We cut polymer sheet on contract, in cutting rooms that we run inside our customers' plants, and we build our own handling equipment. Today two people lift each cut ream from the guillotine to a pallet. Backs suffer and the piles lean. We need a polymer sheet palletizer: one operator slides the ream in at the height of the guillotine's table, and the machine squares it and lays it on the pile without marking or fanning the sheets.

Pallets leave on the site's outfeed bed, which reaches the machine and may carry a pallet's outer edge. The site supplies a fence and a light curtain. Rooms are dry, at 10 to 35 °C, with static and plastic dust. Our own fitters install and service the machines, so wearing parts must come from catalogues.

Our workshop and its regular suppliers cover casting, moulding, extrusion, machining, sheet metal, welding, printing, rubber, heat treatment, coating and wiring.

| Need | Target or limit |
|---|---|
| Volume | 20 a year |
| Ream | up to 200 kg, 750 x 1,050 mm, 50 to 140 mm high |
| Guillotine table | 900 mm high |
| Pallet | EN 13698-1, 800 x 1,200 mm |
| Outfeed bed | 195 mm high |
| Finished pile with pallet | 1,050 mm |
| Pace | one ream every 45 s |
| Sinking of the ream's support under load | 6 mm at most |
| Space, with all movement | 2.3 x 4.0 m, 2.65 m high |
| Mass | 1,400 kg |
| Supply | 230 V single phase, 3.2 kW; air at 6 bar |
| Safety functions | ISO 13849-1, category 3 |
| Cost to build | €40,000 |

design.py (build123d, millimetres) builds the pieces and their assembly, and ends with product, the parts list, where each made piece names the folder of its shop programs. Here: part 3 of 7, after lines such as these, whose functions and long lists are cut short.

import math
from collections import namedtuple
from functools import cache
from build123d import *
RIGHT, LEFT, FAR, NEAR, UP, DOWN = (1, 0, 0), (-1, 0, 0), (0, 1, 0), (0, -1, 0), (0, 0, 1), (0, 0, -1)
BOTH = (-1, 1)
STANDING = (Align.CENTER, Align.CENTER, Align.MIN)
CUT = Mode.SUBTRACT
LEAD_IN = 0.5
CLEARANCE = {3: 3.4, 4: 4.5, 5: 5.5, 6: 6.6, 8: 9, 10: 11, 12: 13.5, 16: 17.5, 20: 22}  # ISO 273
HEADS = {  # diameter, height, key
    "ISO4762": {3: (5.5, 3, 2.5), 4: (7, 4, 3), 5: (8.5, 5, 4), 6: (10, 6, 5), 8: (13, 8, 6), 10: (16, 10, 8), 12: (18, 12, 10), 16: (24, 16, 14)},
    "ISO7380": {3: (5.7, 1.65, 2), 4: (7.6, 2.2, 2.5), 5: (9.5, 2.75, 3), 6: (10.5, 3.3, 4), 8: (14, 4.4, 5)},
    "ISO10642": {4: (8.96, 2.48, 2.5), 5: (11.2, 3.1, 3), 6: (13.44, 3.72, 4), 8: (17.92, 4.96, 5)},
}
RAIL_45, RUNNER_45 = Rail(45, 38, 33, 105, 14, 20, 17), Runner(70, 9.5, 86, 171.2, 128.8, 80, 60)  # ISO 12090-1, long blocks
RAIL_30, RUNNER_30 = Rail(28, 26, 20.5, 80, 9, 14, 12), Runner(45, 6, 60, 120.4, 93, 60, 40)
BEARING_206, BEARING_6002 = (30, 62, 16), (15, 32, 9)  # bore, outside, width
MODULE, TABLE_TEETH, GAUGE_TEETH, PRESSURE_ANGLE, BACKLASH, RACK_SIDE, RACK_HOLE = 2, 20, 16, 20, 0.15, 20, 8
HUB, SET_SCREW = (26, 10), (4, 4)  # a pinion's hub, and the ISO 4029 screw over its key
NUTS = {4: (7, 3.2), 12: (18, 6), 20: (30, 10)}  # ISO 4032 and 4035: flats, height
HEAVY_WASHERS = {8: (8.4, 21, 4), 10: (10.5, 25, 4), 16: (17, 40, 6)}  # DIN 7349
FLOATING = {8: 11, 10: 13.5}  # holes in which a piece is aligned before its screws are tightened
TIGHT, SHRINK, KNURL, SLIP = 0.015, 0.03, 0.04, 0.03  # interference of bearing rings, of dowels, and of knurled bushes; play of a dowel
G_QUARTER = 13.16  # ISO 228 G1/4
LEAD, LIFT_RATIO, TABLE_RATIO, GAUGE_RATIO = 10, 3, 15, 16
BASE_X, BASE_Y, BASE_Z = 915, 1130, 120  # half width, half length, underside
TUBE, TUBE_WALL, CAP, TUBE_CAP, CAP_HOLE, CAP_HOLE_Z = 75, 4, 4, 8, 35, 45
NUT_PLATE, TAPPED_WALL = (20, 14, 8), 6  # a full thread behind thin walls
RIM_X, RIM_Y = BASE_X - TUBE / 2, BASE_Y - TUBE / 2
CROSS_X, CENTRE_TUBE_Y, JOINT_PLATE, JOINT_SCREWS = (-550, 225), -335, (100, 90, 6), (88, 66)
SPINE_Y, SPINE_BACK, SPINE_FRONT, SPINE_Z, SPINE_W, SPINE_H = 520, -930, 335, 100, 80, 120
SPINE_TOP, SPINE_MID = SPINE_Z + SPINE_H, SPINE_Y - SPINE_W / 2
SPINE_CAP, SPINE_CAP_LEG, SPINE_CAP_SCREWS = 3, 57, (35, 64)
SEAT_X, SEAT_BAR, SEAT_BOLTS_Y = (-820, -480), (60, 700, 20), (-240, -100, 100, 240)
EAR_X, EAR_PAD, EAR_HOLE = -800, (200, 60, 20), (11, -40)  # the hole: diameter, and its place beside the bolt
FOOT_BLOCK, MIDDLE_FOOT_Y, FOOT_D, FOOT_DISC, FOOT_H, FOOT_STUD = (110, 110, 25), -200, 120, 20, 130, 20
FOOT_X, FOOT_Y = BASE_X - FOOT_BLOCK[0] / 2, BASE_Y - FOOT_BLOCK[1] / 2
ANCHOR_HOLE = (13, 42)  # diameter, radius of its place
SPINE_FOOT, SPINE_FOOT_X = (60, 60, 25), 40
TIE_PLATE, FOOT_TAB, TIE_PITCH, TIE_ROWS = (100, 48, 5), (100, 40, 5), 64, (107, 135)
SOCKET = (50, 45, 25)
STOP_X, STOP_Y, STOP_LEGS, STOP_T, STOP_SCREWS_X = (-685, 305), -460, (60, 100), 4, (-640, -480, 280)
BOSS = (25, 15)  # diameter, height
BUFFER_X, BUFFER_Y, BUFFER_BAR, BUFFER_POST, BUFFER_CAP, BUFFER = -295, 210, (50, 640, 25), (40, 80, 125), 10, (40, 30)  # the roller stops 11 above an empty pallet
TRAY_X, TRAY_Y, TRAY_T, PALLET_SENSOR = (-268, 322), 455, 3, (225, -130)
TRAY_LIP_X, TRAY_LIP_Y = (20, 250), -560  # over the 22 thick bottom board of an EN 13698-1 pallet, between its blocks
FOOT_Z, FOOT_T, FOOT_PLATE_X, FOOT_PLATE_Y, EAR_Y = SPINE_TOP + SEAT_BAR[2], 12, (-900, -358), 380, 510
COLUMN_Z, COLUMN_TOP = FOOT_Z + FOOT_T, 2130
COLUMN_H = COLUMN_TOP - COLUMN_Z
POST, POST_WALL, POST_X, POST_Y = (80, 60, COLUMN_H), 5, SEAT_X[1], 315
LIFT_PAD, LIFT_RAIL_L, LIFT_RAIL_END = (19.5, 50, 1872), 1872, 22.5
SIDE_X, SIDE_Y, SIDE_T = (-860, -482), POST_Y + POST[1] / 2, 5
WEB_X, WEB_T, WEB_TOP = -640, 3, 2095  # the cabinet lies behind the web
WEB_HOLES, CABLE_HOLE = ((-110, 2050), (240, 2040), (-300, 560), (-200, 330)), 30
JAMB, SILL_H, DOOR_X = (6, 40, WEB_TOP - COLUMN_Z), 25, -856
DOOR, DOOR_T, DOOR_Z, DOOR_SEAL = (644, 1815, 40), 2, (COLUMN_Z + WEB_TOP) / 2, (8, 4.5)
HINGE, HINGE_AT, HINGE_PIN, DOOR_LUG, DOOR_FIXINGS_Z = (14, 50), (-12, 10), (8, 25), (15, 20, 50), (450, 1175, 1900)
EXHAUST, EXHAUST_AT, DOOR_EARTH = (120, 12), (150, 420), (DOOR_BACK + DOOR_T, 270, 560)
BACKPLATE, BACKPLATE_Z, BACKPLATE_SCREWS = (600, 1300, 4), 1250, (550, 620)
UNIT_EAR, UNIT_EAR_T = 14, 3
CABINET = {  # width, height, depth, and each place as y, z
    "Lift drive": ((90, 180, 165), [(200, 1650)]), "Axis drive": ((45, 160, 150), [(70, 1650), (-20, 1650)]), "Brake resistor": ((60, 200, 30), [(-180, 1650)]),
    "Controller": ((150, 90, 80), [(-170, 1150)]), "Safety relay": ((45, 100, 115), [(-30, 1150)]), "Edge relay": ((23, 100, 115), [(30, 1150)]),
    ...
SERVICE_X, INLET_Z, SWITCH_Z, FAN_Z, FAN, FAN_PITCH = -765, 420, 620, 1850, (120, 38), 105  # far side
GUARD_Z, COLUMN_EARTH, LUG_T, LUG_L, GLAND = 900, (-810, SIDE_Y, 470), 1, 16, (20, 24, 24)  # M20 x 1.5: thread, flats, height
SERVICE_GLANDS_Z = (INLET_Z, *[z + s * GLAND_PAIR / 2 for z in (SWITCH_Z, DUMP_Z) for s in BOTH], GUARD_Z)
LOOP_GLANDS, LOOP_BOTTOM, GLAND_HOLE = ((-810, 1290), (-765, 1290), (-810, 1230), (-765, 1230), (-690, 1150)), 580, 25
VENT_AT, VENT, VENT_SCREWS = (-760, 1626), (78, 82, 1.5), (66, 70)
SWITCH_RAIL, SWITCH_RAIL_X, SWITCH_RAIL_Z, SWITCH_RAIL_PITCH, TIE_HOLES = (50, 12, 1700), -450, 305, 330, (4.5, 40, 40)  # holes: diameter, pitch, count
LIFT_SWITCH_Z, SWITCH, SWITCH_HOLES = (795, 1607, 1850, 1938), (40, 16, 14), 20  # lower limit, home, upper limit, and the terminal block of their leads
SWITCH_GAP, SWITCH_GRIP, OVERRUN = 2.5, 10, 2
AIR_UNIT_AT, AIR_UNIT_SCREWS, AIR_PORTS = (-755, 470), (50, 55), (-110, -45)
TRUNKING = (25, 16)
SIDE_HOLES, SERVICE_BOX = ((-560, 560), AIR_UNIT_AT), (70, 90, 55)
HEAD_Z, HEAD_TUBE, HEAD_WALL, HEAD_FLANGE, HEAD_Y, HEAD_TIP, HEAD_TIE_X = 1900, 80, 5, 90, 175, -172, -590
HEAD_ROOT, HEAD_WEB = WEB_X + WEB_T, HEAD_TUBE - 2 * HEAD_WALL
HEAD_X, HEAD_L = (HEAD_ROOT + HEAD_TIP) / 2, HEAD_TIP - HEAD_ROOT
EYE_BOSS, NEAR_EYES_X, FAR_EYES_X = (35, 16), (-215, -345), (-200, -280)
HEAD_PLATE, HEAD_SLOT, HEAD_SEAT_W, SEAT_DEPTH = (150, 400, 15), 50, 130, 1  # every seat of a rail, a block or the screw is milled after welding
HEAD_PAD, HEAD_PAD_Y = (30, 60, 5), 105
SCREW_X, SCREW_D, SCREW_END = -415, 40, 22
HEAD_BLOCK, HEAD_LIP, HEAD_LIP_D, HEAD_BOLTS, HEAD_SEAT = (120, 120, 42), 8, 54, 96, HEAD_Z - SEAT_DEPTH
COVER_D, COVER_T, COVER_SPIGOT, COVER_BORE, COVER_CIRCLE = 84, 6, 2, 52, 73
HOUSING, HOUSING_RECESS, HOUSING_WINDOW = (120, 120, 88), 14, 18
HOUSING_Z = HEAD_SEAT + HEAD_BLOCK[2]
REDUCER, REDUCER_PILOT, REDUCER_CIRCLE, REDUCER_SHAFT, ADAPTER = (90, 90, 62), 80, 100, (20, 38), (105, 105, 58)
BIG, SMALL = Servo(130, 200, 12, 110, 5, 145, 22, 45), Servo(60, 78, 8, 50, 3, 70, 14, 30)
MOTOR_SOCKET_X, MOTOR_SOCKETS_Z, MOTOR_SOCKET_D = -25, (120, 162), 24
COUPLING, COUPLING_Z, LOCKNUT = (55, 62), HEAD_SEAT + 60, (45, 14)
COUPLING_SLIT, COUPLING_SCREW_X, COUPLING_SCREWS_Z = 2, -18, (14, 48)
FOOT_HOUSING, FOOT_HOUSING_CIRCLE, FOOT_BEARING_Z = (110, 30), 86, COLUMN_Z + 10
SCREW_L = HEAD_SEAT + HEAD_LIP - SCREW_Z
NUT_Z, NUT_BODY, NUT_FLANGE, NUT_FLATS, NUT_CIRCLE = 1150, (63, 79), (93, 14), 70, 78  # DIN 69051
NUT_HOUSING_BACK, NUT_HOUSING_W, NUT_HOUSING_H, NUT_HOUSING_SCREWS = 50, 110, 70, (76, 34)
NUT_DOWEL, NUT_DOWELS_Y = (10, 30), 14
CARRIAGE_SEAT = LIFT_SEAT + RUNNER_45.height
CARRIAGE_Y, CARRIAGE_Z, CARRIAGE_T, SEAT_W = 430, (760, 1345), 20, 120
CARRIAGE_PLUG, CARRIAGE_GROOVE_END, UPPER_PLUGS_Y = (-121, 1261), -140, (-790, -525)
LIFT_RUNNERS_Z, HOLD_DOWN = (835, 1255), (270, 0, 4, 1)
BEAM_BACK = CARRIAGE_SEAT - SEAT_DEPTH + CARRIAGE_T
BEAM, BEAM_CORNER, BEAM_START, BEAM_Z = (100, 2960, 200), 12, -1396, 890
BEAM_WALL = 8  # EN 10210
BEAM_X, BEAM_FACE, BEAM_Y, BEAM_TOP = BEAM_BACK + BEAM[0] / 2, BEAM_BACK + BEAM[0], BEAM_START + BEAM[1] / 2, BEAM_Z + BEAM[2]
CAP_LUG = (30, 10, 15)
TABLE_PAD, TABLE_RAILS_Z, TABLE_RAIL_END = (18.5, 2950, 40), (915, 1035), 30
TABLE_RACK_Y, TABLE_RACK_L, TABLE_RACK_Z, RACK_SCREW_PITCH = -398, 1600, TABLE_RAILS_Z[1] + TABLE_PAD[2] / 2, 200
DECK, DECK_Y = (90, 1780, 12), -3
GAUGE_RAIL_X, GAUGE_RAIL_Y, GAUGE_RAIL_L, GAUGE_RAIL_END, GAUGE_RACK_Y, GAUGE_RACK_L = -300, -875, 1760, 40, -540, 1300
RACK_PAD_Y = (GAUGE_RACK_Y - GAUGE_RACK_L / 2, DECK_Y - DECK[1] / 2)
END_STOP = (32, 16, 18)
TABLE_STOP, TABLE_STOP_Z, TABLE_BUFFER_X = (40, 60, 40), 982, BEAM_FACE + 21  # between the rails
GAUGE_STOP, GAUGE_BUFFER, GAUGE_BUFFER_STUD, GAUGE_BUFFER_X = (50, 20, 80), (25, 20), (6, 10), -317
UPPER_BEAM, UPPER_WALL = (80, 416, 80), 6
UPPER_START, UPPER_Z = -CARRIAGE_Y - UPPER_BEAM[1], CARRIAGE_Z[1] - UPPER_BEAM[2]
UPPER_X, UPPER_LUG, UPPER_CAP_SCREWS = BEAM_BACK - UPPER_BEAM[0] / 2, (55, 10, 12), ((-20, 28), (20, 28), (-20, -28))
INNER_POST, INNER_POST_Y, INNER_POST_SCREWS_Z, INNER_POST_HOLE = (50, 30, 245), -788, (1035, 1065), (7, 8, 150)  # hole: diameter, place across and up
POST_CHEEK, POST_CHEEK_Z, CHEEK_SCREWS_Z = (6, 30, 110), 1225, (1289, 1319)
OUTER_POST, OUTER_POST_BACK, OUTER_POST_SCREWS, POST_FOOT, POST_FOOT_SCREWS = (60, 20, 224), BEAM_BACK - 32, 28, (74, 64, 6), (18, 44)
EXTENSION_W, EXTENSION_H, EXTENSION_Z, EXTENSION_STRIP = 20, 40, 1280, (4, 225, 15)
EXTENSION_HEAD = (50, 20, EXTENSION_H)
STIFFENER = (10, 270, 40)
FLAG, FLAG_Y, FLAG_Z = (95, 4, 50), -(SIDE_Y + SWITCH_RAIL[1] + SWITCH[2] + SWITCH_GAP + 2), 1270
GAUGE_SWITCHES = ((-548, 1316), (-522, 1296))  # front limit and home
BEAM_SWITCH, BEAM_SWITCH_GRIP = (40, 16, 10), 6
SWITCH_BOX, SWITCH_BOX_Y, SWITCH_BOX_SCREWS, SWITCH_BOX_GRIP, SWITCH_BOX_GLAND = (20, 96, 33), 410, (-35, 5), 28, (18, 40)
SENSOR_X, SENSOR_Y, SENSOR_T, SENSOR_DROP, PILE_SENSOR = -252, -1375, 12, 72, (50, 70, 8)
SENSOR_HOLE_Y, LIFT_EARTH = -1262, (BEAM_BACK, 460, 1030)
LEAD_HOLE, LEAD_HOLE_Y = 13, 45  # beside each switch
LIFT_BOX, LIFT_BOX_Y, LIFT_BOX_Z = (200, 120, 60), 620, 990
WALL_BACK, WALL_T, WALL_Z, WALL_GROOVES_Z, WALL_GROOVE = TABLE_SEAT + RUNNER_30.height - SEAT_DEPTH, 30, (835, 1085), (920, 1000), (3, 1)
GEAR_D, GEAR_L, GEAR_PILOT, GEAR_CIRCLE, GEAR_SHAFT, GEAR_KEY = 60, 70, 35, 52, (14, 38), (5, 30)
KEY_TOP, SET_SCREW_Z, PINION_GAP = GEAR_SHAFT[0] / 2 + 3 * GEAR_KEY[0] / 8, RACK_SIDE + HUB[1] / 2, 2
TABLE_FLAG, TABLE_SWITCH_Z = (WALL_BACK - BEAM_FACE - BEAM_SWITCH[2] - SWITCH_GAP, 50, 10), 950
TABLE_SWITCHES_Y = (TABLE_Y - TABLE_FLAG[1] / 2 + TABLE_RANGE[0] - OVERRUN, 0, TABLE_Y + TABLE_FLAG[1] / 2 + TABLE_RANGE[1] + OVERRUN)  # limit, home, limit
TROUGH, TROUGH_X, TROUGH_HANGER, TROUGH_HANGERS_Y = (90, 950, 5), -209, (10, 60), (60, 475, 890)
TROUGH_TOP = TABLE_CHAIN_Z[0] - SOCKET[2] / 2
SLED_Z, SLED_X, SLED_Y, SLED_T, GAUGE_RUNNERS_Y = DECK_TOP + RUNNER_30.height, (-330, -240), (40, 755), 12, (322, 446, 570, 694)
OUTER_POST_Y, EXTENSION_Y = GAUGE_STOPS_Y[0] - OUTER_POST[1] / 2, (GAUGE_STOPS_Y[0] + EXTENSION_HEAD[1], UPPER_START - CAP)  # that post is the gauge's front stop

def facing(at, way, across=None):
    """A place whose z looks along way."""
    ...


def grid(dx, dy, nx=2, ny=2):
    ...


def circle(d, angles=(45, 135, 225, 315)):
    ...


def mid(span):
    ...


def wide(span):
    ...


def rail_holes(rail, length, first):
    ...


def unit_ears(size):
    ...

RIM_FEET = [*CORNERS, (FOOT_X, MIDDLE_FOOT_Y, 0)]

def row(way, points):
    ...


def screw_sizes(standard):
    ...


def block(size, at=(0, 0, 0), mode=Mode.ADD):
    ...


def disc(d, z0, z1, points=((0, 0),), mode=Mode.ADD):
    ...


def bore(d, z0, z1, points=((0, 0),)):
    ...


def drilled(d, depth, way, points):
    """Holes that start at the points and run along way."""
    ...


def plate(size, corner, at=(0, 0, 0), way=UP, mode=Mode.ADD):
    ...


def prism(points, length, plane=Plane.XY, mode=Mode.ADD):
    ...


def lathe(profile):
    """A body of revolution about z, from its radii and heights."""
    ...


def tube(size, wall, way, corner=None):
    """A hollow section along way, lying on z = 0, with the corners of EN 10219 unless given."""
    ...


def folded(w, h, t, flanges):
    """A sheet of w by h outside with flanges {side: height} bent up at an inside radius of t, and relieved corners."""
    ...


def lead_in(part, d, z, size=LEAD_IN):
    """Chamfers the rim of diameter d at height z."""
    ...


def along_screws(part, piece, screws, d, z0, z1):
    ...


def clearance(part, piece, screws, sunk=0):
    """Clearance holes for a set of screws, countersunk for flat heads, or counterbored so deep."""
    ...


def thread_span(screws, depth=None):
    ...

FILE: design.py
def tapped(part, piece, screws, depth=None):
    """Tapped holes for a set of screws: so deep, or a few pitches past the tips."""
    along_screws(part, piece, screws, *thread_span(screws, depth))


def hexagon(flats, z0, z1):
    with BuildSketch(Plane.XY.offset(z0)) as outline:
        RegularPolygon(flats / 2, 6, major_radius=False)
    extrude(outline.sketch, z1 - z0, dir=UP)


def nut(d):
    flats, high = NUTS[d]
    hexagon(flats, 0, high)
    bore(d, 0, high)


def washer(sizes):
    inside, outside, thick = sizes
    disc(outside, 0, thick)
    bore(inside, 0, thick)


def keyed(d, z0, z1, key, mode=Mode.ADD):
    """A shaft end with its DIN 6885 key, or the bore that takes it."""
    disc(d, z0, z1, mode=mode)
    block((key, key, abs(z1 - z0)), (d / 2 - key / 8, 0, min(z0, z1)), mode)


def rail_section(rail, length, start, play=0, mode=Mode.ADD):
    w, n, h = rail.width / 2 + play, rail.waist / 2 + play, rail.height
    half = [(w, -play), (w, h * 0.45), (n, h * 0.58), (n, h * 0.68), (w, h * 0.8), (w, h * 0.95 + play), (w - h * 0.05, h + play)]
    prism(half + [(-y, z) for y, z in reversed(half)], length, Plane.YZ.offset(start), mode)


def guide_rail(rail, length, first):
    rail_section(rail, length, 0)
    with Locations(*[(x, y, rail.height) for x, y in rail_holes(rail, length, first)]):
        CounterBoreHole(rail.hole / 2, rail.head / 2, rail.sink, rail.height)


def guide_block(rail, runner):
    high = runner.height - runner.gap
    block((runner.steel, runner.width, high), (0, 0, runner.gap))
    block((runner.length, runner.width - 2, high - 2), (0, 0, runner.gap))  # end caps with wipers
    rail_section(rail, runner.length, -runner.length / 2, 0.1, CUT)


def rack(length):
    """Teeth toward +x, with a gap on y = 0."""
    step, slope, line = math.pi * MODULE, math.tan(math.radians(PRESSURE_ANGLE)), RACK_SIDE - MODULE
    mouth, floor, root = step / 4 + MODULE * slope, step / 4 - 1.25 * MODULE * slope, line - 1.25 * MODULE
    gaps = int((length / 2 - mouth - 1) // step)
    teeth = [(x, k * step + y) for k in range(-gaps, gaps + 1) for x, y in ((RACK_SIDE, -mouth), (root, -floor), (root, floor), (RACK_SIDE, mouth))]
    prism([(0, -length / 2), (RACK_SIDE, -length / 2), *teeth, (RACK_SIDE, length / 2), (0, length / 2)], RACK_SIDE)


def pinion(teeth):
    """A spur pinion with its hub on top, and a tapped hole over the keyway."""
    pitch = MODULE * teeth / 2
    base, root, tip = pitch * math.cos(math.radians(PRESSURE_ANGLE)), pitch - 1.25 * MODULE, pitch + MODULE
    involute = lambda r: math.tan(math.acos(base / r)) - math.acos(base / r)
    half = lambda r: (math.pi * MODULE / 2 - BACKLASH) / (2 * pitch) + involute(pitch) - involute(max(r, base))
    point = lambda k, r, side: Vector(r, 0).rotate(Axis.Z, 360 * k / teeth + side * math.degrees(half(r)))
    flank = (base, (base + pitch) / 2, pitch, (pitch + tip) / 2, tip)
    with BuildSketch() as outline:
        with BuildLine():
            for k in range(teeth):
                Spline(*[point(k, r, -1) for r in flank])
                Line(point(k, tip, -1), point(k, tip, 1))
                Spline(*[point(k, r, 1) for r in reversed(flank)])
                Polyline(point(k, base, 1), point(k, root, 1), point(k + 1, root, -1), point(k + 1, base, -1))
        make_face()
    extrude(outline.sketch, RACK_SIDE, dir=UP)
    disc(HUB[0], RACK_SIDE, RACK_SIDE + HUB[1])
    keyed(GEAR_SHAFT[0], 0, RACK_SIDE + HUB[1], GEAR_KEY[0], CUT)  # H7
    drilled(SET_SCREW[0], HUB[0], RIGHT, [(0, 0, SET_SCREW_Z)])


def bearing_ring(sizes, outer):
    inside, outside, width = sizes
    track = inside + 0.32 * (outside - inside)
    disc(outside if outer else track, 0, width)
    bore(track + 0.1 if outer else inside, 0, width)


def ball_row(sizes, play=0, mode=Mode.ADD):
    """The balls of a deep groove bearing as one ring, or their groove: they take the floating outer ring along."""
    inside, outside, width = sizes
    with Locations((0, 0, width / 2)):
        Torus((inside + outside) / 4, 0.3 * width + play, mode=mode)


def servo_case(servo, relief):
    """A servo motor's frame on its flange face, with the corners relieved for its screws."""
    plate((servo.side, servo.side, servo.length), servo.side / 8)
    disc(servo.pilot - 0.04, -servo.spigot, 0)
    for x, y in grid(servo.side, servo.side):
        plate((2 * relief, 2 * relief, servo.length), relief / 3, (x, y, servo.flange), mode=CUT)
    bore(servo.shaft + 0.1, -servo.spigot, servo.flange)
    bore(servo.side / 2 + 1, servo.flange - 0.1, servo.length - servo.flange + 0.1)


def servo_rotor(servo, key):
    disc(servo.shaft, -servo.reach, servo.flange)
    keyed(servo.shaft, -servo.reach, -2 * servo.spigot, key)
    disc(servo.side / 2, servo.flange, servo.length - servo.flange)


def small_gear_output():
    keyed(GEAR_SHAFT[0], -GEAR_SHAFT[1], GEAR_KEY[1] - GEAR_SHAFT[1], GEAR_KEY[0])
    disc(GEAR_SHAFT[0], -GEAR_SHAFT[1], 15)
    disc(36, 15, 27)  # planet carrier


def small_gear_rooms(motor):
    disc(GEAR_PILOT - 0.04, -3, 0)
    bore(GEAR_SHAFT[0] + 0.1, -3, GEAR_L)
    bore(36.2, 14.9, 27.1)
    with Locations(motor):
        bore(SMALL.pilot, -SMALL.spigot - 1, 0)
        bore(26.1, -34.1, 0)


def small_gear_input(reach):
    disc(26, -34, -5)
    disc(12, -reach, -34)
    keyed(SMALL.shaft, -SMALL.reach, 0, 5, CUT)

def electrical_unit(size, ways=0):
    """A housed unit with a mounting ear at each end, and a row of terminals along each of those ends."""
    w, h, depth = size
    plate(size, 2)
    block((min(w - 4, 30), h + 2 * UNIT_EAR, UNIT_EAR_T))
    bore(CLEARANCE[4], 0, UNIT_EAR_T, unit_ears(size))
    block((w - 8, h / 3, 1), (0, 0, depth - 1), CUT)
    if ways:
        bore(4.5, depth - 3, depth, grid((w - 4) / ways, h - 14, ways, 2))


def flat_switch(size, grip):
    plate(size, 2)
    bore(CLEARANCE[3], 0, size[2], grid(SWITCH_HOLES, 0, 2, 1))
    bore(6, grip, size[2], grid(SWITCH_HOLES, 0, 2, 1))


def grille(side, depth):
    plate((side, side, depth), 6)
    with BuildSketch() as slots:
        with GridLocations(0, 11, 1, 8):
            SlotOverall(80, 6)
    extrude(slots.sketch, depth, dir=UP, mode=CUT)


def grommet(hole, panel, lip=1.5):
    r = hole / 2
    lathe([(r - 3.5, -2), (r, -2), (r + lip, 0), (r, 0), (r, panel), (r + 3, panel), (r + 3, panel + 2), (r - 3.5, panel + 2)])


def push_button():
    lathe([(0, 14), (10, 14), (11, 11), (14, 11), (15, 9), (15, 0), (11, 0), (11, -45), (0, -45)])


@cache
def make_screw(standard):
    kind, d, length = screw_sizes(standard)
    across, high, key = HEADS[kind][d]
    r, head, tip = d / 2, across / 2, min(0.6, 0.12 * d)
    crown = {"ISO4762": [(r, 0), (head, 0), (head, 0.9 * high), (head - 0.1 * high, high), (0, high)],
             "ISO7380": [(r, 0), (head, 0), (head, 0.15 * high), (0.8 * head, 0.6 * high), (0.45 * head, high), (0, high)],
             "ISO10642": [(r, -high), (head, 0), (0, 0)]}[kind]
    with BuildPart() as part:
        lathe([(0, -length), (r - tip, -length), (r, tip - length), *crown])
        with BuildSketch(Plane.XY.offset(crown[-1][1])):
            RegularPolygon(key / 2, 6, major_radius=False)
        extrude(amount=-0.55 * high, mode=CUT)
    return part.part


# ---- Base

@cache
def make_front_tube():
    with BuildPart() as part:
        tube((TUBE, 2 * (BASE_Y - TUBE_CAP), TUBE), TUBE_WALL, FAR)
        bore(CLEARANCE[FOOT_STUD], 0, TUBE_WALL, [(FOOT_X - RIM_X, y) for x, y, _ in RIM_FEET if x > 0])
        drilled(13, TUBE_WALL, LEFT, [(TUBE / 2, s * (BASE_Y - 25), CAP_HOLE_Z) for s in BOTH])  # vents
    return part.part


@cache
def make_back_tube():
    with BuildPart() as part:
        length = BASE_Y - TUBE_CAP - SPINE_Y - JOINT_PLATE[2]
        tube((TUBE, length, TUBE), TUBE_WALL, FAR)
        bore(CLEARANCE[FOOT_STUD], 0, TUBE_WALL, [(RIM_X - FOOT_X, s * (length / 2 + TUBE_CAP - FOOT_BLOCK[1] / 2)) for s in BOTH])
    return part.part


@cache
def make_end_tube():
    with BuildPart() as part:
        tube((2 * (BASE_X - TUBE), TUBE, TUBE), TUBE_WALL, RIGHT)
        tapped(part, "End tube", "Tie screw")
    return part.part


@cache
def make_cross_tube():
    with BuildPart() as part:
        tube((TUBE, BASE_Y - TUBE - SPINE_Y - JOINT_PLATE[2], TUBE), TUBE_WALL, FAR)
        bore(7, 0, TUBE_WALL)  # vent
    return part.part


@cache
def make_centre_tube():
    with BuildPart() as part:
        tube((BASE_X - TUBE - SPINE_FRONT - 2 * JOINT_PLATE[2], TUBE, TUBE), TUBE_WALL, RIGHT)
        bore(7, 0, TUBE_WALL)  # vent
    return part.part


@cache
def make_joint_plate():
    with BuildPart() as part:
        plate(JOINT_PLATE, 8)
        bore(CLEARANCE[5], 0, JOINT_PLATE[2], [(x, y + SPINE_Z + SPINE_H / 2 - BASE_Z - TUBE / 2) for x, y in grid(*JOINT_SCREWS)])  # screwed in place for welding
    return part.part


@cache
def make_tube_cap():
    with BuildPart() as part:
        plate((TUBE, TUBE, TUBE_CAP), 2 * TUBE_WALL, (0, TUBE / 2, -TUBE_CAP / 2))
        bore(CAP_HOLE, -TUBE_CAP, TUBE_CAP, [(0, CAP_HOLE_Z)])
        tapped(part, "Tube cap", "Tie screw")
    return part.part


@cache
def make_corner_socket():
    with BuildPart() as part:
        tube(SOCKET, 2.5, FAR)
    return part.part


@cache
def make_spine_side():
    with BuildPart() as part:
        tube((SPINE_FRONT - SPINE_CAP - SPINE_BACK, SPINE_W, SPINE_H), TUBE_WALL, RIGHT)
        bore(CLEARANCE[FOOT_STUD], 0, SPINE_H, [(SPINE_FOOT_X - (SPINE_BACK + SPINE_FRONT - SPINE_CAP) / 2, 0)])  # takes the foot's stud either way up
        tapped(part, "Spine side", "Spine cap screw")
        tapped(part, "Spine side", "Joint screw")
    return part.part


@cache
def make_spine_rung():
    with BuildPart() as part:
        tube((SPINE_W, 2 * (SPINE_Y - SPINE_W), SPINE_H), TAPPED_WALL, FAR)
        bore(CLEARANCE[FOOT_STUD], 0, TAPPED_WALL)
        tapped(part, "Spine rung", "Joint screw")
    return part.part


@cache
def make_buffer_rung():
    with BuildPart() as part:
        tube((SPINE_W, 2 * (SPINE_Y - SPINE_W), SPINE_H), TAPPED_WALL, FAR)
        tapped(part, "Buffer rung", "Buffer bar screw")
    return part.part


@cache
def make_spine_back_cap():
    with BuildPart() as part:
        plate((SPINE_W, SPINE_H, CAP), 2 * TUBE_WALL)
    return part.part


@cache
def make_spine_front_cap():
    with BuildPart() as part:
        folded(SPINE_W + SPINE_CAP, SPINE_H, SPINE_CAP, {RIGHT: SPINE_CAP_LEG})
        clearance(part, "Spine front cap", "Spine cap screw")
    return part.part


@cache
def make_nut_plate():
    with BuildPart() as part:
        block(NUT_PLATE)
        bore(8, 0, NUT_PLATE[2])  # tapped in line with the wall
    return part.part


@cache
def make_seat_bar():
    with BuildPart() as part:
        block(SEAT_BAR)
        tapped(part, "Seat bar", "Column bolt")
    return part.part


@cache
def make_ear_pad():
    with BuildPart() as part:
        block(EAR_PAD)
        tapped(part, "Ear pad", "Ear bolt")
    return part.part


@cache
def make_tray():
    with BuildPart() as part:
        with BuildSketch() as outline:
            Rectangle(wide(TRAY_X), 2 * TRAY_Y)
            with Locations((mid(TRAY_LIP_X) - mid(TRAY_X), 0)):
                Rectangle(wide(TRAY_LIP_X), -TRAY_LIP_Y, align=(Align.CENTER, Align.MAX))
            fillet(outline.vertices(), 5)
        extrude(amount=TRAY_T)
        tapped(part, "Tray", "Fixed switch screw")
    return part.part


@cache
def make_foot_tab():
    with BuildPart() as part:
        plate(FOOT_TAB, 4)
        clearance(part, "Foot tab", "Tab screw")
    return part.part


@cache
def make_tie_plate():
    with BuildPart() as part:
        plate(TIE_PLATE, 4)
        clearance(part, "Tie plate", "Tie screw")
    return part.part


@cache
def make_foot_block():
    with BuildPart() as part:
        block(FOOT_BLOCK)
        bore(FOOT_STUD, 0, FOOT_BLOCK[2])
        tapped(part, "Foot block", "Tie screw")
        tapped(part, "Foot block", "Tab screw")
    return part.part


@cache
def make_spine_foot_block():
    with BuildPart() as part:
        block(SPINE_FOOT)
        bore(FOOT_STUD, 0, SPINE_FOOT[2])
    return part.part


@cache
def make_levelling_foot():
    with BuildPart() as part:
        r = FOOT_D / 2
        lathe([(0, 0), (r - 2, 0), (r - 2, 6), (r, 6), (r, FOOT_DISC - 3), (r - 3, FOOT_DISC), (24, FOOT_DISC + 3), (22, FOOT_DISC + 8), (0, FOOT_DISC + 8)])
        hexagon(NUTS[FOOT_STUD][0], FOOT_DISC + 8, FOOT_DISC + 22)
        disc(FOOT_STUD, FOOT_DISC, FOOT_H)
        bore(ANCHOR_HOLE[0], 0, FOOT_DISC + 3, circle(2 * ANCHOR_HOLE[1], [60]))
    return part.part


@cache
def make_foot_lock_nut():
    with BuildPart() as part:
        nut(FOOT_STUD)
    return part.part


@cache
def make_stop_boss():
    with BuildPart() as part:
        disc(BOSS[0], 0, BOSS[1])
        bore(10, 0, BOSS[1])
    return part.part


@cache
def make_pallet_stop():
    with BuildPart() as part:
        folded(wide(STOP_X), STOP_LEGS[0], STOP_T, {FAR: STOP_LEGS[1]})
        clearance(part, "Pallet stop", "Pallet stop screw")
    return part.part


@cache
def make_buffer_bar():
    with BuildPart() as part:
        block(BUFFER_BAR)
        clearance(part, "Buffer bar", "Buffer bar screw")
    return part.part


@cache
def make_buffer_post():
    with BuildPart() as part:
        tube(BUFFER_POST, TUBE_WALL, UP)
    return part.part


@cache
def make_buffer_cap():
    with BuildPart() as part:
        plate((*BUFFER_POST[:2], BUFFER_CAP), 2 * TUBE_WALL)
        bore(8, 0, BUFFER_CAP)
    return part.part


@cache
def make_lift_buffer():
    with BuildPart() as part:
        disc(BUFFER[0], 0, BUFFER[1])
        lead_in(part, *BUFFER, 3)
        disc(8, -20, 0)
    return part.part


# ---- Column

@cache
def make_column_foot():
    with BuildPart() as part:
        with BuildSketch() as outline:
            Rectangle(wide(FOOT_PLATE_X), 2 * FOOT_PLATE_Y)
            with Locations((EAR_X - mid(FOOT_PLATE_X), 0)):
                Rectangle(EAR_PAD[0], 2 * EAR_Y)
            fillet(outline.vertices(), 8)
        extrude(amount=FOOT_T)
        bore(EAR_HOLE[0], 0, FOOT_T, [(EAR_X + EAR_HOLE[1] - mid(FOOT_PLATE_X), s * SPINE_MID) for s in BOTH])
        clearance(part, "Column foot", "Column bolt")
        clearance(part, "Column foot", "Ear bolt")
        tapped(part, "Column foot", "Foot housing screw")
    return part.part


@cache
def make_column_post():
    with BuildPart() as part:
        tube(POST, POST_WALL, UP)
        tapped(part, "Column post", "Switch rail screw")
    return part.part


@cache
def make_lift_rail_pad():
    with BuildPart() as part:
        block(LIFT_PAD)
        tapped(part, "Lift rail pad", "Lift rail screw")
    return part.part


@cache
def make_near_side():
    with BuildPart() as part:
        block((wide(SIDE_X), COLUMN_H, SIDE_T), (0, COLUMN_H / 2, 0))
        plate((54, 50, SIDE_T), 4, (VENT_AT[0] - mid(SIDE_X), VENT_AT[1] - COLUMN_Z - 6, 0), mode=CUT)
        bore(GLAND_HOLE, 0, SIDE_T, [(x - mid(SIDE_X), z - COLUMN_Z) for x, z in SIDE_HOLES])
        tapped(part, "Near side", "Vent screw")
        tapped(part, "Near side", "Air unit screw")
    return part.part


@cache
def make_far_side():
    with BuildPart() as part:
        block((wide(SIDE_X), COLUMN_H, SIDE_T), (0, COLUMN_H / 2, 0))
        bore(FAN[0] - 6, 0, SIDE_T, [(SERVICE_X - mid(SIDE_X), FAN_Z - COLUMN_Z)])
        bore(GLAND[0], 0, SIDE_T, [(x - mid(SIDE_X), z - COLUMN_Z) for x, z in (*LOOP_GLANDS, *[(SERVICE_X, z) for z in SERVICE_GLANDS_Z])])
        tapped(part, "Far side", "Column earth screw")
        tapped(part, "Far side", "Service screw")
        tapped(part, "Far side", "Fan screw")
    return part.part


@cache
def make_column_web():
    with BuildPart() as part:
        block((2 * SIDE_Y, WEB_TOP - COLUMN_Z, WEB_T), (0, (WEB_TOP - COLUMN_Z) / 2, 0))
        bore(CABLE_HOLE, 0, WEB_T, [(y, z - COLUMN_Z) for y, z in WEB_HOLES])
    return part.part


@cache
def make_cabinet_roof():
    with BuildPart() as part:
        block((HEAD_ROOT - DOOR_X, 2 * SIDE_Y, WEB_T))
    return part.part


@cache
def make_door_jamb():
    with BuildPart() as part:
        block(JAMB)
        tapped(part, "Door jamb", "Door screw")
    return part.part


@cache
def make_door_sill():
    with BuildPart() as part:
        block((JAMB[0], 2 * (SIDE_Y - JAMB[1]), SILL_H))
    return part.part


@cache
def make_hinge_pin():
    with BuildPart() as part:
        disc(HINGE[0], -HINGE[1], 0)
        block((-HINGE_AT[0], HINGE_PIN[0], HINGE[1]), (-HINGE_AT[0] / 2, 0, -HINGE[1]))
        disc(HINGE_PIN[0], 0, HINGE_PIN[1])
        lead_in(part, *HINGE_PIN, 1)
    return part.part


@cache
def make_ear_washer():
    with BuildPart() as part:
        washer(HEAVY_WASHERS[16])
    return part.part


@cache
def make_near_bracket():
    with BuildPart() as part:
        block((HEAD_L, HEAD_FLANGE, HEAD_WALL))  # the upper flange of a welded box
        bore(CLEARANCE[16], 0, HEAD_WALL, [(x - HEAD_X, 0) for x in NEAR_EYES_X])
    return part.part


@cache
def make_far_bracket():
    with BuildPart() as part:
        block((HEAD_L, HEAD_FLANGE, HEAD_WALL))
        bore(CLEARANCE[16], 0, HEAD_WALL, [(x - HEAD_X, 0) for x in FAR_EYES_X])
    return part.part


@cache
def make_bracket_web():
    with BuildPart() as part:
        block((HEAD_L, HEAD_WALL, HEAD_WEB))
    return part.part


@cache
def make_bracket_sole():
    with BuildPart() as part:
        block((HEAD_L, HEAD_FLANGE, HEAD_WALL))
    return part.part


@cache
def make_post_tie():
    with BuildPart() as part:
        tube((HEAD_WEB, POST_Y - POST[1] / 2 - HEAD_Y - HEAD_TUBE / 2, HEAD_WEB), HEAD_WALL, FAR)
        bore(7, 0, HEAD_WALL)  # vent
    return part.part


@cache
def make_side_tie():
    with BuildPart() as part:
        tube((HEAD_WEB, SIDE_Y - HEAD_Y - HEAD_TUBE / 2, HEAD_WEB), HEAD_WALL, FAR)
        bore(7, 0, HEAD_WALL)
    return part.part


@cache
def make_head_plate():
    with BuildPart() as part:
        block(HEAD_PLATE)
        with BuildSketch():  # the screw goes in from the front
            SlotCenterPoint((HEAD_PLATE[0] / 2, 0), (0, 0), HEAD_SLOT)
        extrude(amount=HEAD_PLATE[2], mode=CUT)
        block((HEAD_PLATE[0], HEAD_SEAT_W, SEAT_DEPTH), (0, 0, HEAD_PLATE[2] - SEAT_DEPTH), CUT)  # square to the rails' seats
        bore(FLOATING[10], 0, HEAD_PLATE[2], grid(HEAD_BOLTS, HEAD_BOLTS))  # the nut centres the block at the top of the lift; then the bolts are tightened
    return part.part


@cache
def make_head_pad():
    with BuildPart() as part:
        plate(HEAD_PAD, 3)  # the carriage's upper stop
    return part.part


@cache
def make_eye_boss():
    with BuildPart() as part:
        disc(EYE_BOSS[0], 0, EYE_BOSS[1])
        bore(16, 0, EYE_BOSS[1])
    return part.part


@cache
def make_lifting_eye():
    with BuildPart() as part:
        lathe([(0, -27), (7, -27), (8, -26), (8, 0), (17.5, 0), (17.5, 5), (4, 12), (0, 12)])
        with Locations(facing((0, 0, 30.5), FAR)):
            Torus(24.5, 7)
    return part.part


@cache
def make_lift_rail():
    with BuildPart() as part:
        guide_rail(RAIL_45, LIFT_RAIL_L, LIFT_RAIL_END)
    return part.part


@cache
def make_vent_plate():
    with BuildPart() as part:
        plate(VENT, 2)
        with BuildSketch():
            with Locations((0, -8)), GridLocations(18, 7, 3, 7):
                SlotOverall(15, 3.5)
        extrude(amount=VENT[2], mode=CUT)
        clearance(part, "Vent plate", "Vent screw")
    return part.part


@cache
def make_switch_rail():
    with BuildPart() as part:
        block(SWITCH_RAIL)
        block((10, 8, SWITCH_RAIL[2]), (0, 4 - SWITCH_RAIL[1] / 2, 0), CUT)  # channel for the leads
        drilled(TIE_HOLES[0], SWITCH_RAIL[1], NEAR, [(0, SWITCH_RAIL[1] / 2, SWITCH_RAIL[2] / 2 + z) for _, z in grid(0, TIE_HOLES[1], 1, TIE_HOLES[2])])
        clearance(part, "Switch rail", "Switch rail screw")
        tapped(part, "Switch rail", "Fixed switch screw")
    return part.part


@cache
def make_fixed_switch():
    with BuildPart() as part:
        flat_switch(SWITCH, SWITCH_GRIP)
    return part.part


@cache
def make_air_unit():
    with BuildPart() as part:
        block((70, 80, 3), (0, 25, 0))
        block((50, 50, 58))
        block((110, 30, 30), (-70, 0, 20))
        with Locations(facing((0, 0, 35), FAR)):
            disc(36, -95, 70)  # bowl and knob
            disc(14, -115, -95)
        disc(40, 58, 72)
        drilled(G_QUARTER, 12, FAR, [(x, -15, 35) for x in AIR_PORTS])
        clearance(part, "Air unit", "Air unit screw")
    return part.part


@cache
def make_air_coupler():
    with BuildPart() as part:
        lathe([(4, -9), (G_QUARTER / 2, -9), (G_QUARTER / 2, 0), (9, 0), (9, 18), (13, 20), (13, 60), (10, 64), (4, 64)])
    return part.part


@cache
def make_web_trunking():
    with BuildPart() as part:
        tube((TRUNKING[1], 650, TRUNKING[0]), 1, FAR)
    return part.part


@cache
def make_side_trunking():
    with BuildPart() as part:
        tube((330, TRUNKING[1], TRUNKING[0]), 1, RIGHT)
    return part.part


# ---- Cabinet

@cache
def make_cabinet_door():
    with BuildPart() as part:
        folded(*DOOR[:2], DOOR_T, dict.fromkeys((NEAR, FAR, LEFT, RIGHT), DOOR[2]))
        plate((92, 92, DOOR_T), 5, (EXHAUST_AT[0], EXHAUST_AT[1] - DOOR_Z, 0), mode=CUT)
        clearance(part, "Cabinet door", "Exhaust screw")
        clearance(part, "Cabinet door", "Door earth screw")
    return part.part


@cache
def make_door_seal():
    with BuildPart() as part:
        block((*DOOR[:2], DOOR_SEAL[1]))
        block((DOOR[0] - 2 * DOOR_SEAL[0], DOOR[1] - 2 * DOOR_SEAL[0], DOOR_SEAL[1]), mode=CUT)
    return part.part


@cache
def make_door_lug():
    with BuildPart() as part:
        block(DOOR_LUG)
        clearance(part, "Door lug", "Door screw")
    return part.part


@cache
def make_hinge_socket():
    with BuildPart() as part:
        disc(HINGE[0], 0, HINGE[1])
        block((HINGE_PIN[0], HINGE_AT[1], HINGE[1]), (0, -HINGE_AT[1] / 2, 0))
        bore(HINGE_PIN[0] + 0.1, 0, HINGE_PIN[1] + 1)
    return part.part


@cache
def make_exhaust_filter():
    with BuildPart() as part:
        grille(*EXHAUST)
        clearance(part, "Exhaust filter", "Exhaust screw")
    return part.part


@cache
def make_backplate():
    with BuildPart() as part:
        plate(BACKPLATE, 5)
        clearance(part, "Backplate", "Backplate screw")
        tapped(part, "Backplate", "Cabinet screw")
    return part.part


@cache
def make_lift_drive():
    with BuildPart() as part:
        electrical_unit(CABINET["Lift drive"][0], 8)
    return part.part


@cache
def make_axis_drive():
    with BuildPart() as part:
        electrical_unit(CABINET["Axis drive"][0], 5)
    return part.part


@cache
def make_brake_resistor():
    with BuildPart() as part:
        electrical_unit(CABINET["Brake resistor"][0], 2)
    return part.part


@cache
def make_controller():
    with BuildPart() as part:
        electrical_unit(CABINET["Controller"][0], 16)
    return part.part


@cache
def make_safety_relay():
    with BuildPart() as part:
        electrical_unit(CABINET["Safety relay"][0], 6)
    return part.part


@cache
def make_edge_relay():
    with BuildPart() as part:
        electrical_unit(CABINET["Edge relay"][0], 3)
    return part.part


@cache
def make_power_supply():
    with BuildPart() as part:
        electrical_unit(CABINET["Power supply"][0], 5)
    return part.part


@cache
def make_breaker():
    with BuildPart() as part:
        electrical_unit(CABINET["Breaker"][0], 2)
    return part.part


@cache
def make_branch_breaker():
    with BuildPart() as part:
        electrical_unit(CABINET["Branch breaker"][0], 2)
    return part.part


@cache
def make_axis_breaker():
    with BuildPart() as part:
        electrical_unit(CABINET["Axis breaker"][0], 2)
    return part.part


@cache
def make_blower_relay():
    with BuildPart() as part:
        electrical_unit(CABINET["Blower relay"][0], 3)
    return part.part


@cache
def make_contactor():
    with BuildPart() as part:
        electrical_unit(CABINET["Contactor"][0], 4)
    return part.part


@cache
def make_terminal_strip():
    with BuildPart() as part:
        electrical_unit(CABINET["Terminal strip"][0], 20)
    return part.part


@cache
def make_mains_inlet():
    with BuildPart() as part:
        electrical_unit(SERVICE_BOX)
        disc(58, SERVICE_BOX[2] - 1, SERVICE_BOX[2] + 45)
        bore(52, SERVICE_BOX[2], SERVICE_BOX[2] + 45)
        disc(6, SERVICE_BOX[2], SERVICE_BOX[2] + 35, circle(25, (30, 150, 270)))
    return part.part


@cache
def make_main_switch():
    with BuildPart() as part:
        electrical_unit(SERVICE_BOX)
        disc(50, SERVICE_BOX[2] - 1, SERVICE_BOX[2] + 8)
        plate((12, 48, 18), 3, (0, 0, SERVICE_BOX[2] + 8))
    return part.part


@cache
def make_guard_socket():
    with BuildPart() as part:
        electrical_unit(SERVICE_BOX, 5)
    return part.part


@cache
def make_dump_valve():
    with BuildPart() as part:
        electrical_unit(SERVICE_BOX)
        disc(20, SERVICE_BOX[2], SERVICE_BOX[2] + 35, [(0, -SERVICE_BOX[1] / 3)])  # silencer
    return part.part


@cache
def make_filter_fan():
    with BuildPart() as part:
        grille(*FAN)
        clearance(part, "Filter fan", "Fan screw")
    return part.part


@cache
def make_cable_gland():
    with BuildPart() as part:
        disc(GLAND[0], -SIDE_T, GLAND[2])
        hexagon(GLAND[1], 0, 5)
        hexagon(GLAND[1], 10, GLAND[2] - 4)
        bore(13, -SIDE_T, GLAND[2])
    return part.part


@cache
def make_column_earth_lug():
    with BuildPart() as part:
        disc(9, 0, LUG_T)
        block((LUG_L, 5, LUG_T), (LUG_L / 2, 0, 0))
        block((7, 5, 5), (LUG_L - 3.5, 0, 0))  # crimped barrel
        bore(4.3, 0, LUG_T)
    return part.part


@cache
def make_side_grommet():
    with BuildPart() as part:
        grommet(GLAND_HOLE, SIDE_T)
    return part.part


@cache
def make_web_grommet():
    with BuildPart() as part:
        grommet(CABLE_HOLE, WEB_T)
    return part.part


# ---- Lift drive

@cache
def make_foot_housing():
    with BuildPart() as part:
        disc(FOOT_HOUSING[0], 0, FOOT_HOUSING[1])
        bore(BEARING_206[1] + SLIP, 0, FOOT_HOUSING[1])  # G7 with no shoulder: the bearing floats, 4 each way
        lead_in(part, BEARING_206[1] + SLIP, FOOT_HOUSING[1])
        bore(FLOATING[8], 0, FOOT_HOUSING[1], circle(FOOT_HOUSING_CIRCLE))  # the nut centres it at the bottom of the lift; then the screws are tightened
    return part.part


@cache
def make_foot_bearing_outer():
    with BuildPart() as part:
        bearing_ring(BEARING_206, outer=True)
        ball_row(BEARING_206, 0.05, CUT)
    return part.part


@cache
def make_foot_housing_washer():
    with BuildPart() as part:
        washer(HEAVY_WASHERS[8])
    return part.part


@cache
def make_head_washer():
    with BuildPart() as part:
        washer(HEAVY_WASHERS[10])
    return part.part


@cache
def make_bearing_block():
    with BuildPart() as part:
        block(HEAD_BLOCK)
        bore(HEAD_LIP_D, 0, HEAD_LIP)
        bore(BEARING_206[1], HEAD_LIP, HEAD_BLOCK[2])  # H7, for two 7206 bearings
        lead_in(part, BEARING_206[1], HEAD_BLOCK[2])
        clearance(part, "Bearing block", "Head bolt")
        tapped(part, "Bearing block", "Bearing cover screw")
    return part.part


@cache
def make_thrust_bearing_outer():
    with BuildPart() as part:
        bearing_ring(BEARING_206, outer=True)
    return part.part


@cache
def make_bearing_cover():
    with BuildPart() as part:
        disc(COVER_D - 0.05, 0, COVER_T)
        disc(BEARING_206[1] - 0.05, -COVER_SPIGOT, 0)
        bore(COVER_BORE, -COVER_SPIGOT, COVER_T)
        lead_in(part, BEARING_206[1] - 0.05, -COVER_SPIGOT)
        clearance(part, "Bearing cover", "Bearing cover screw")
    return part.part


@cache
def make_coupling_housing():
    with BuildPart() as part:
        block(HOUSING)
        bore(REDUCER_PILOT, 0, HOUSING[2])
        bore(COVER_D, 0, HOUSING_RECESS)
        lead_in(part, COVER_D, 0)
        lead_in(part, REDUCER_PILOT, HOUSING[2])
        drilled(HOUSING_WINDOW, HOUSING[1] / 2, NEAR, [(COUPLING_SCREW_X, HOUSING[1] / 2, COUPLING_Z + COUPLING_SCREWS_Z[1] - HOUSING_Z)])  # reaches the coupling's clamp screw
        tapped(part, "Coupling housing", "Head bolt")
        clearance(part, "Coupling housing", "Lift reducer screw", sunk=60)
    return part.part


@cache
def make_lift_reducer():
    with BuildPart() as part:
        plate(REDUCER, 4)
        disc(REDUCER_PILOT - 0.04, -4, 0)
        bore(REDUCER_SHAFT[0] + 0.1, -4, REDUCER[2])
        bore(50.2, 14.9, 35.1)
        tapped(part, "Lift reducer", "Lift reducer screw")
    return part.part


@cache
def make_lift_reducer_adapter():
    with BuildPart() as part:
        plate(ADAPTER, 10)
        plate((BIG.side - 6, BIG.side - 6, 18), 14, (0, 0, ADAPTER[2] - 18))
        bore(40.1, 0, ADAPTER[2])
        bore(BIG.pilot, ADAPTER[2] - BIG.spigot - 1, ADAPTER[2])
        tapped(part, "Lift reducer adapter", "Lift motor screw")
    return part.part


@cache
def make_lift_motor():
    with BuildPart() as part:
        servo_case(BIG, 24)
        with Locations((0, 0, 45)), PolarLocations(BIG.side / 2, 4), GridLocations(0, 14, 1, 5):  # cooling ribs
            Box(6, 6, 95, align=STANDING, mode=CUT)
        with BuildSketch(Plane.XY.offset(38), Plane.XY.offset(145), Plane.XY.offset(178)):  # seams of the end shields and the brake
            Rectangle(BIG.side + 2, BIG.side + 2)
            Rectangle(BIG.side - 4, BIG.side - 4, mode=CUT)
        extrude(amount=2, mode=CUT)
        plate((78, 125, 6), 4, (0, 3 - BIG.side / 2, 102), NEAR)  # ribbed side cover, with its rating plate's pad
        with Locations((0, -BIG.side / 2 - 3, 45)), GridLocations(14, 0, 5, 1):
            Box(6, 4, 90, align=STANDING, mode=CUT)
        plate((20, 38, 3), 1, (-7, -BIG.side / 2 - 1, 85), NEAR)
        disc(30, BIG.length, BIG.length + 14)
        plate((84, 32, 7), 4, (0, 0, BIG.length + 14))  # brake release
        with Locations(*row(FAR, [(MOTOR_SOCKET_X, BIG.side / 2 - 4, z) for z in MOTOR_SOCKETS_Z])):  # angled power and encoder plugs
            Cylinder(MOTOR_SOCKET_D / 2, 34, align=STANDING)
        clearance(part, "Lift motor", "Lift motor screw")
    return part.part


@cache
def make_lift_motor_rotor():
    with BuildPart() as part:
        servo_rotor(BIG, 6)
    return part.part


@cache
def make_lift_reducer_input():
    with BuildPart() as part:
        disc(40, 0.1 - ADAPTER[2], -8)
        disc(16, 21 - REDUCER[2] - ADAPTER[2], -8)  # sun
        keyed(BIG.shaft, -BIG.reach, 0, 6, CUT)
    return part.part


@cache
def make_lift_reducer_output():
    with BuildPart() as part:
        keyed(REDUCER_SHAFT[0], -REDUCER_SHAFT[1], -10, 6)
        disc(REDUCER_SHAFT[0], -10, 15)
        disc(50, 15, 35)  # planet carrier
        bore(16.4, 20, 35)
    return part.part


@cache
def make_coupling():
    with BuildPart() as part:
        disc(COUPLING[0], 0, COUPLING[1])
        keyed(SCREW_END, 0, 30, 6, CUT)
        keyed(REDUCER_SHAFT[0], 30, COUPLING[1], 6, CUT)
        block((COUPLING[0] / 2, COUPLING_SLIT, COUPLING[1]), (-COUPLING[0] / 4, 0, 0), CUT)
        clearance(part, "Coupling", "Coupling screw", sunk=COUPLING[0] / 2)
        tapped(part, "Coupling", "Coupling screw")
    return part.part


@cache
def make_ball_screw():
    with BuildPart() as part:
        r, journal, width = SCREW_D / 2, BEARING_206[0] / 2, BEARING_206[2]
        track = [(r - deep, z + up) for z in range(LEAD, SCREW_L - LEAD, LEAD) for deep, up in ((0, 0), (2.5, 3), (0, 6))]  # the ball track as one ring to each lead
        foot = [(0, -21), (journal, -21), (journal, -width - 1.6), (14.3, -width - 1.6), (14.3, -width), (journal, -width), (journal, 0), (r - 1, 0), (r, 1)]
        lathe([*foot, *track, (r, SCREW_L - 1), (r - 1, SCREW_L), (journal, SCREW_L), (journal, SCREW_L + 48), (0, SCREW_L + 48)])
        keyed(SCREW_END, SCREW_L + 52, SCREW_L + 80, 6)
        disc(SCREW_END, SCREW_L + 48, SCREW_L + 52)
    return part.part


@cache
def make_foot_bearing_inner():
    with BuildPart() as part:
        bearing_ring(BEARING_206, outer=False)
        ball_row(BEARING_206)
    return part.part


@cache
def make_circlip():
    with BuildPart() as part:
        disc(36, 0, 1.5)
        bore(28.6, 0, 1.5)
        block((12, 4, 1.5), (16, 0, 0), CUT)
    return part.part


@cache
def make_thrust_bearing_inner():
    with BuildPart() as part:
        bearing_ring(BEARING_206, outer=False)
    return part.part


@cache
def make_locknut():
    with BuildPart() as part:
        disc(LOCKNUT[0], 1, LOCKNUT[1])
        disc(39, 0, 1)
        bore(BEARING_206[0], 0, LOCKNUT[1])
        with PolarLocations(LOCKNUT[0] / 2, 4):
            Box(4, 5, LOCKNUT[1], align=STANDING, mode=CUT)
    return part.part


# ---- Lift frame

@cache
def make_ball_nut():
    with BuildPart() as part:
        disc(NUT_FLANGE[0], -NUT_FLANGE[1], 0)
        block((NUT_FLATS, *NUT_FLANGE), (0, 0, -NUT_FLANGE[1]), Mode.INTERSECT)
        disc(NUT_BODY[0] - 0.03, 0, NUT_BODY[1])
        bore(SCREW_D + 0.4, -NUT_FLANGE[1], NUT_BODY[1])
        clearance(part, "Ball nut", "Ball nut screw")
    return part.part


@cache
def make_safety_nut():
    with BuildPart() as part:
        disc(58, -30, 0)
        bore(SCREW_D + 1, -30, 0)
    return part.part


@cache
def make_nut_housing():
    with BuildPart() as part:
        reach = CARRIAGE_SEAT - SCREW_X
        block((NUT_HOUSING_BACK + reach, NUT_HOUSING_W, NUT_HOUSING_H), ((reach - NUT_HOUSING_BACK) / 2, 0, 0))
        bore(NUT_BODY[0], 0, NUT_HOUSING_H)  # H7
        lead_in(part, NUT_BODY[0], 0)
        drilled(NUT_DOWEL[0] - SHRINK, NUT_DOWEL[1] / 2 + 2, LEFT, [(reach, s * NUT_DOWELS_Y, NUT_HOUSING_H / 2) for s in BOTH])
        tapped(part, "Nut housing", "Ball nut screw")
        tapped(part, "Nut housing", "Nut housing screw")
    return part.part


@cache
def make_nut_dowel():
    with BuildPart() as part:
        disc(NUT_DOWEL[0], 0, NUT_DOWEL[1])  # the two carry the lift's 8.3 kN in shear, at 53 MPa
        chamfer(part.edges().filter_by(GeomType.CIRCLE), LEAD_IN)
    return part.part


@cache
def make_lift_block():
    with BuildPart() as part:
        guide_block(RAIL_45, RUNNER_45)
        tapped(part, "Lift block", "Lift block screw", 17)
    return part.part


@cache
def make_carriage():
    with BuildPart() as part:
        block((2 * CARRIAGE_Y, wide(CARRIAGE_Z), CARRIAGE_T))
        with GridLocations(POST_Y, 0, 3, 1):  # milled seats for the blocks and the nut housing
            Box(SEAT_W, wide(CARRIAGE_Z), SEAT_DEPTH, align=STANDING, mode=CUT)
        bore(CLEARANCE[6], 0, CARRIAGE_T, grid(*HOLD_DOWN))  # for the mill's hold-down screws, behind the beam
        clearance(part, "Carriage", "Lift block screw", sunk=11)
        clearance(part, "Carriage", "Nut housing screw", sunk=11)
        bore(NUT_DOWEL[0] + SLIP, 0, CARRIAGE_T, [(s * NUT_DOWELS_Y, NUT_Z + NUT_HOUSING_H / 2 - mid(CARRIAGE_Z)) for s in BOTH])
        with BuildSketch(Plane.XY.offset(CARRIAGE_T)), Locations((-CARRIAGE_Y, CARRIAGE_PLUG[1] - mid(CARRIAGE_Z))):
            SlotCenterToCenter(2 * (CARRIAGE_Y + CARRIAGE_GROOVE_END), WALL_GROOVE[0])
        extrude(amount=-WALL_GROOVE[1], mode=CUT)
        for screws in ("Beam switch screw", "Switch box screw", "Frame plug"):
            tapped(part, "Carriage", screws)
    return part.part


@cache
def make_carriage_stiffener():
    with BuildPart() as part:
        block(STIFFENER)
    return part.part


@cache
def make_switch_flag():
    with BuildPart() as part:
        block(FLAG)
    return part.part

@cache
def make_main_beam():
    with BuildPart() as part:
        tube(BEAM, BEAM_WALL, FAR, BEAM_CORNER)
        bore(LEAD_HOLE, 0, BEAM_WALL, [(SENSOR_X - BEAM_X, SENSOR_HOLE_Y - BEAM_Y)])  # ways for the sensors' leads
        drilled(22, BEAM_WALL, RIGHT, [(-BEAM[0] / 2, LIFT_BOX_Y - BEAM_Y, LIFT_BOX_Z - BEAM_Z)])
        drilled(LEAD_HOLE, BEAM_WALL, LEFT, [(BEAM[0] / 2, y + LEAD_HOLE_Y - BEAM_Y, TABLE_SWITCH_Z - BEAM_Z) for y in TABLE_SWITCHES_Y])
        for screws in ("Post foot screw", "Inner post screw", "Sensor bracket screw", "Lift box screw", "Beam switch screw", "Lift earth screw"):
            tapped(part, "Main beam", screws)
    return part.part


@cache
def make_cap_lug():
    with BuildPart() as part:
        block(CAP_LUG)
        tapped(part, "Cap lug", "Beam cap screw")
    return part.part


@cache
def make_beam_cap():
    with BuildPart() as part:
        plate((BEAM[0], BEAM[2], CAP), 8)
        clearance(part, "Beam cap", "Beam cap screw")
    return part.part


@cache
def make_lower_rail_pad():
    with BuildPart() as part:
        block(TABLE_PAD)
        tapped(part, "Lower rail pad", "Table rail screw", TABLE_PAD[0])
    return part.part


@cache
def make_upper_rail_pad():
    with BuildPart() as part:
        block(TABLE_PAD)
        tapped(part, "Upper rail pad", "Table rail screw", TABLE_PAD[0])
        tapped(part, "Upper rail pad", "Rack screw")
        tapped(part, "Upper rail pad", "End stop screw")
    return part.part


@cache
def make_deck():
    with BuildPart() as part:
        block(DECK)
        for screws in ("Gauge rail screw", "Rack screw", "End stop screw"):
            tapped(part, "Deck", screws, DECK[2])
    return part.part


@cache
def make_rack_pad():
    with BuildPart() as part:
        block((RACK_SIDE, wide(RACK_PAD_Y), DECK[2]))
        tapped(part, "Rack pad", "Rack screw", DECK[2])
    return part.part


@cache
def make_table_rail():
    with BuildPart() as part:
        guide_rail(RAIL_30, TABLE_PAD[1], TABLE_RAIL_END)
    return part.part


@cache
def make_gauge_rail():
    with BuildPart() as part:
        guide_rail(RAIL_30, GAUGE_RAIL_L, GAUGE_RAIL_END)
    return part.part


@cache
def make_table_rack():
    with BuildPart() as part:
        rack(TABLE_RACK_L)
        clearance(part, "Table rack", "Rack screw", sunk=6)
    return part.part


@cache
def make_gauge_rack():
    with BuildPart() as part:
        rack(GAUGE_RACK_L)
        clearance(part, "Gauge rack", "Rack screw", sunk=6)
    return part.part


@cache
def make_end_stop():
    with BuildPart() as part:
        block(END_STOP)  # keeps the blocks on their rail while the machine is built
        clearance(part, "End stop", "End stop screw")
    return part.part


@cache
def make_table_stop():
    with BuildPart() as part:
        across, long, high = TABLE_STOP
        block((across, high, long), (0, 0, -long))
        bore(8, -25, 0, [(TABLE_BUFFER_X - BEAM_FACE - across / 2, 0)])
    return part.part


@cache
def make_gauge_stop():
    with BuildPart() as part:
        block(GAUGE_STOP)
        drilled(GAUGE_BUFFER_STUD[0], GAUGE_STOP[1], FAR, [(GAUGE_BUFFER_X - BEAM_BACK - GAUGE_STOP[0] / 2, -GAUGE_STOP[1] / 2, SLED_Z + SLED_T / 2 - BEAM_TOP)])
    return part.part


@cache
def make_gauge_buffer():
    with BuildPart() as part:
        disc(GAUGE_BUFFER[0], 0, GAUGE_BUFFER[1])
        lead_in(part, *GAUGE_BUFFER, 2)
        disc(GAUGE_BUFFER_STUD[0], -GAUGE_BUFFER_STUD[1], 0)
    return part.part


@cache
def make_upper_beam():
    with BuildPart() as part:
        tube(UPPER_BEAM, UPPER_WALL, FAR)
        drilled(LEAD_HOLE, UPPER_WALL, LEFT, [(UPPER_BEAM[0] / 2, y + LEAD_HOLE_Y - UPPER_START - UPPER_BEAM[1] / 2, z - UPPER_Z) for y, z in GAUGE_SWITCHES])
        for screws in ("Cheek screw", "Beam switch screw", "Frame plug"):
            tapped(part, "Upper beam", screws)
    return part.part


@cache
def make_upper_cap_lug():
    with BuildPart() as part:
        block(UPPER_LUG)
        tapped(part, "Upper cap lug", "Upper cap screw")
    return part.part


@cache
def make_upper_beam_cap():
    with BuildPart() as part:
        plate((UPPER_BEAM[0], UPPER_BEAM[2], CAP), 5)
        clearance(part, "Upper beam cap", "Upper cap screw")
    return part.part


@cache
def make_extension():
    with BuildPart() as part:
        block((EXTENSION_W, wide(EXTENSION_Y), EXTENSION_H))
        tapped(part, "Extension", "Extension strip screw")
    return part.part


@cache
def make_extension_head():
    with BuildPart() as part:
        block(EXTENSION_HEAD)
        tapped(part, "Extension head", "Outer post screw")
    return part.part


@cache
def make_extension_strip():
    with BuildPart() as part:
        block(EXTENSION_STRIP)
        clearance(part, "Extension strip", "Extension strip screw")
    return part.part


@cache
def make_inner_post():
    with BuildPart() as part:
        block(INNER_POST)  # behind the beam, so that the gauge passes
        drilled(INNER_POST_HOLE[0], INNER_POST[1], FAR, [(INNER_POST_HOLE[1], -INNER_POST[1] / 2, INNER_POST_HOLE[2])])
        clearance(part, "Inner post", "Inner post screw")
    return part.part


@cache
def make_post_cheek():
    with BuildPart() as part:
        block(POST_CHEEK)
        clearance(part, "Post cheek", "Cheek screw")
    return part.part


@cache
def make_outer_post():
    with BuildPart() as part:
        block(OUTER_POST)
        drilled(GAUGE_BUFFER_STUD[0], GAUGE_BUFFER_STUD[1] + 4, NEAR,
            [(GAUGE_BUFFER_X - OUTER_POST_BACK - OUTER_POST[0] / 2, OUTER_POST[1] / 2, SLED_Z + SLED_T / 2 - BEAM_TOP - POST_FOOT[2])])
        clearance(part, "Outer post", "Outer post screw")
    return part.part


@cache
def make_post_foot():
    with BuildPart() as part:
        plate(POST_FOOT, 4)
        clearance(part, "Post foot", "Post foot screw")
    return part.part


@cache
def make_switch_box():
    with BuildPart() as part:
        plate(SWITCH_BOX, 2)
        with Locations(facing((0, SWITCH_BOX[1] / 2, SWITCH_BOX_GLAND[0] / 2 + 1), FAR)):
            disc(SWITCH_BOX_GLAND[0], -2, SWITCH_BOX_GLAND[1])
        clearance(part, "Switch box", "Switch box screw", sunk=SWITCH_BOX[2] - SWITCH_BOX_GRIP)
    return part.part


@cache
def make_beam_switch():
    with BuildPart() as part:
        flat_switch(BEAM_SWITCH, BEAM_SWITCH_GRIP)
    return part.part


@cache
def make_beam_grommet():
    with BuildPart() as part:
        grommet(LEAD_HOLE, BEAM_WALL, lip=1)
    return part.part


@cache
def make_upper_beam_grommet():
    with BuildPart() as part:
        grommet(LEAD_HOLE, UPPER_WALL)
    return part.part


@cache
def make_trough():
    with BuildPart() as part:
        block(TROUGH)
    return part.part


@cache
def make_trough_hanger():
    with BuildPart() as part:
        block((*TROUGH_HANGER, BEAM_Z - TROUGH_TOP))
    return part.part
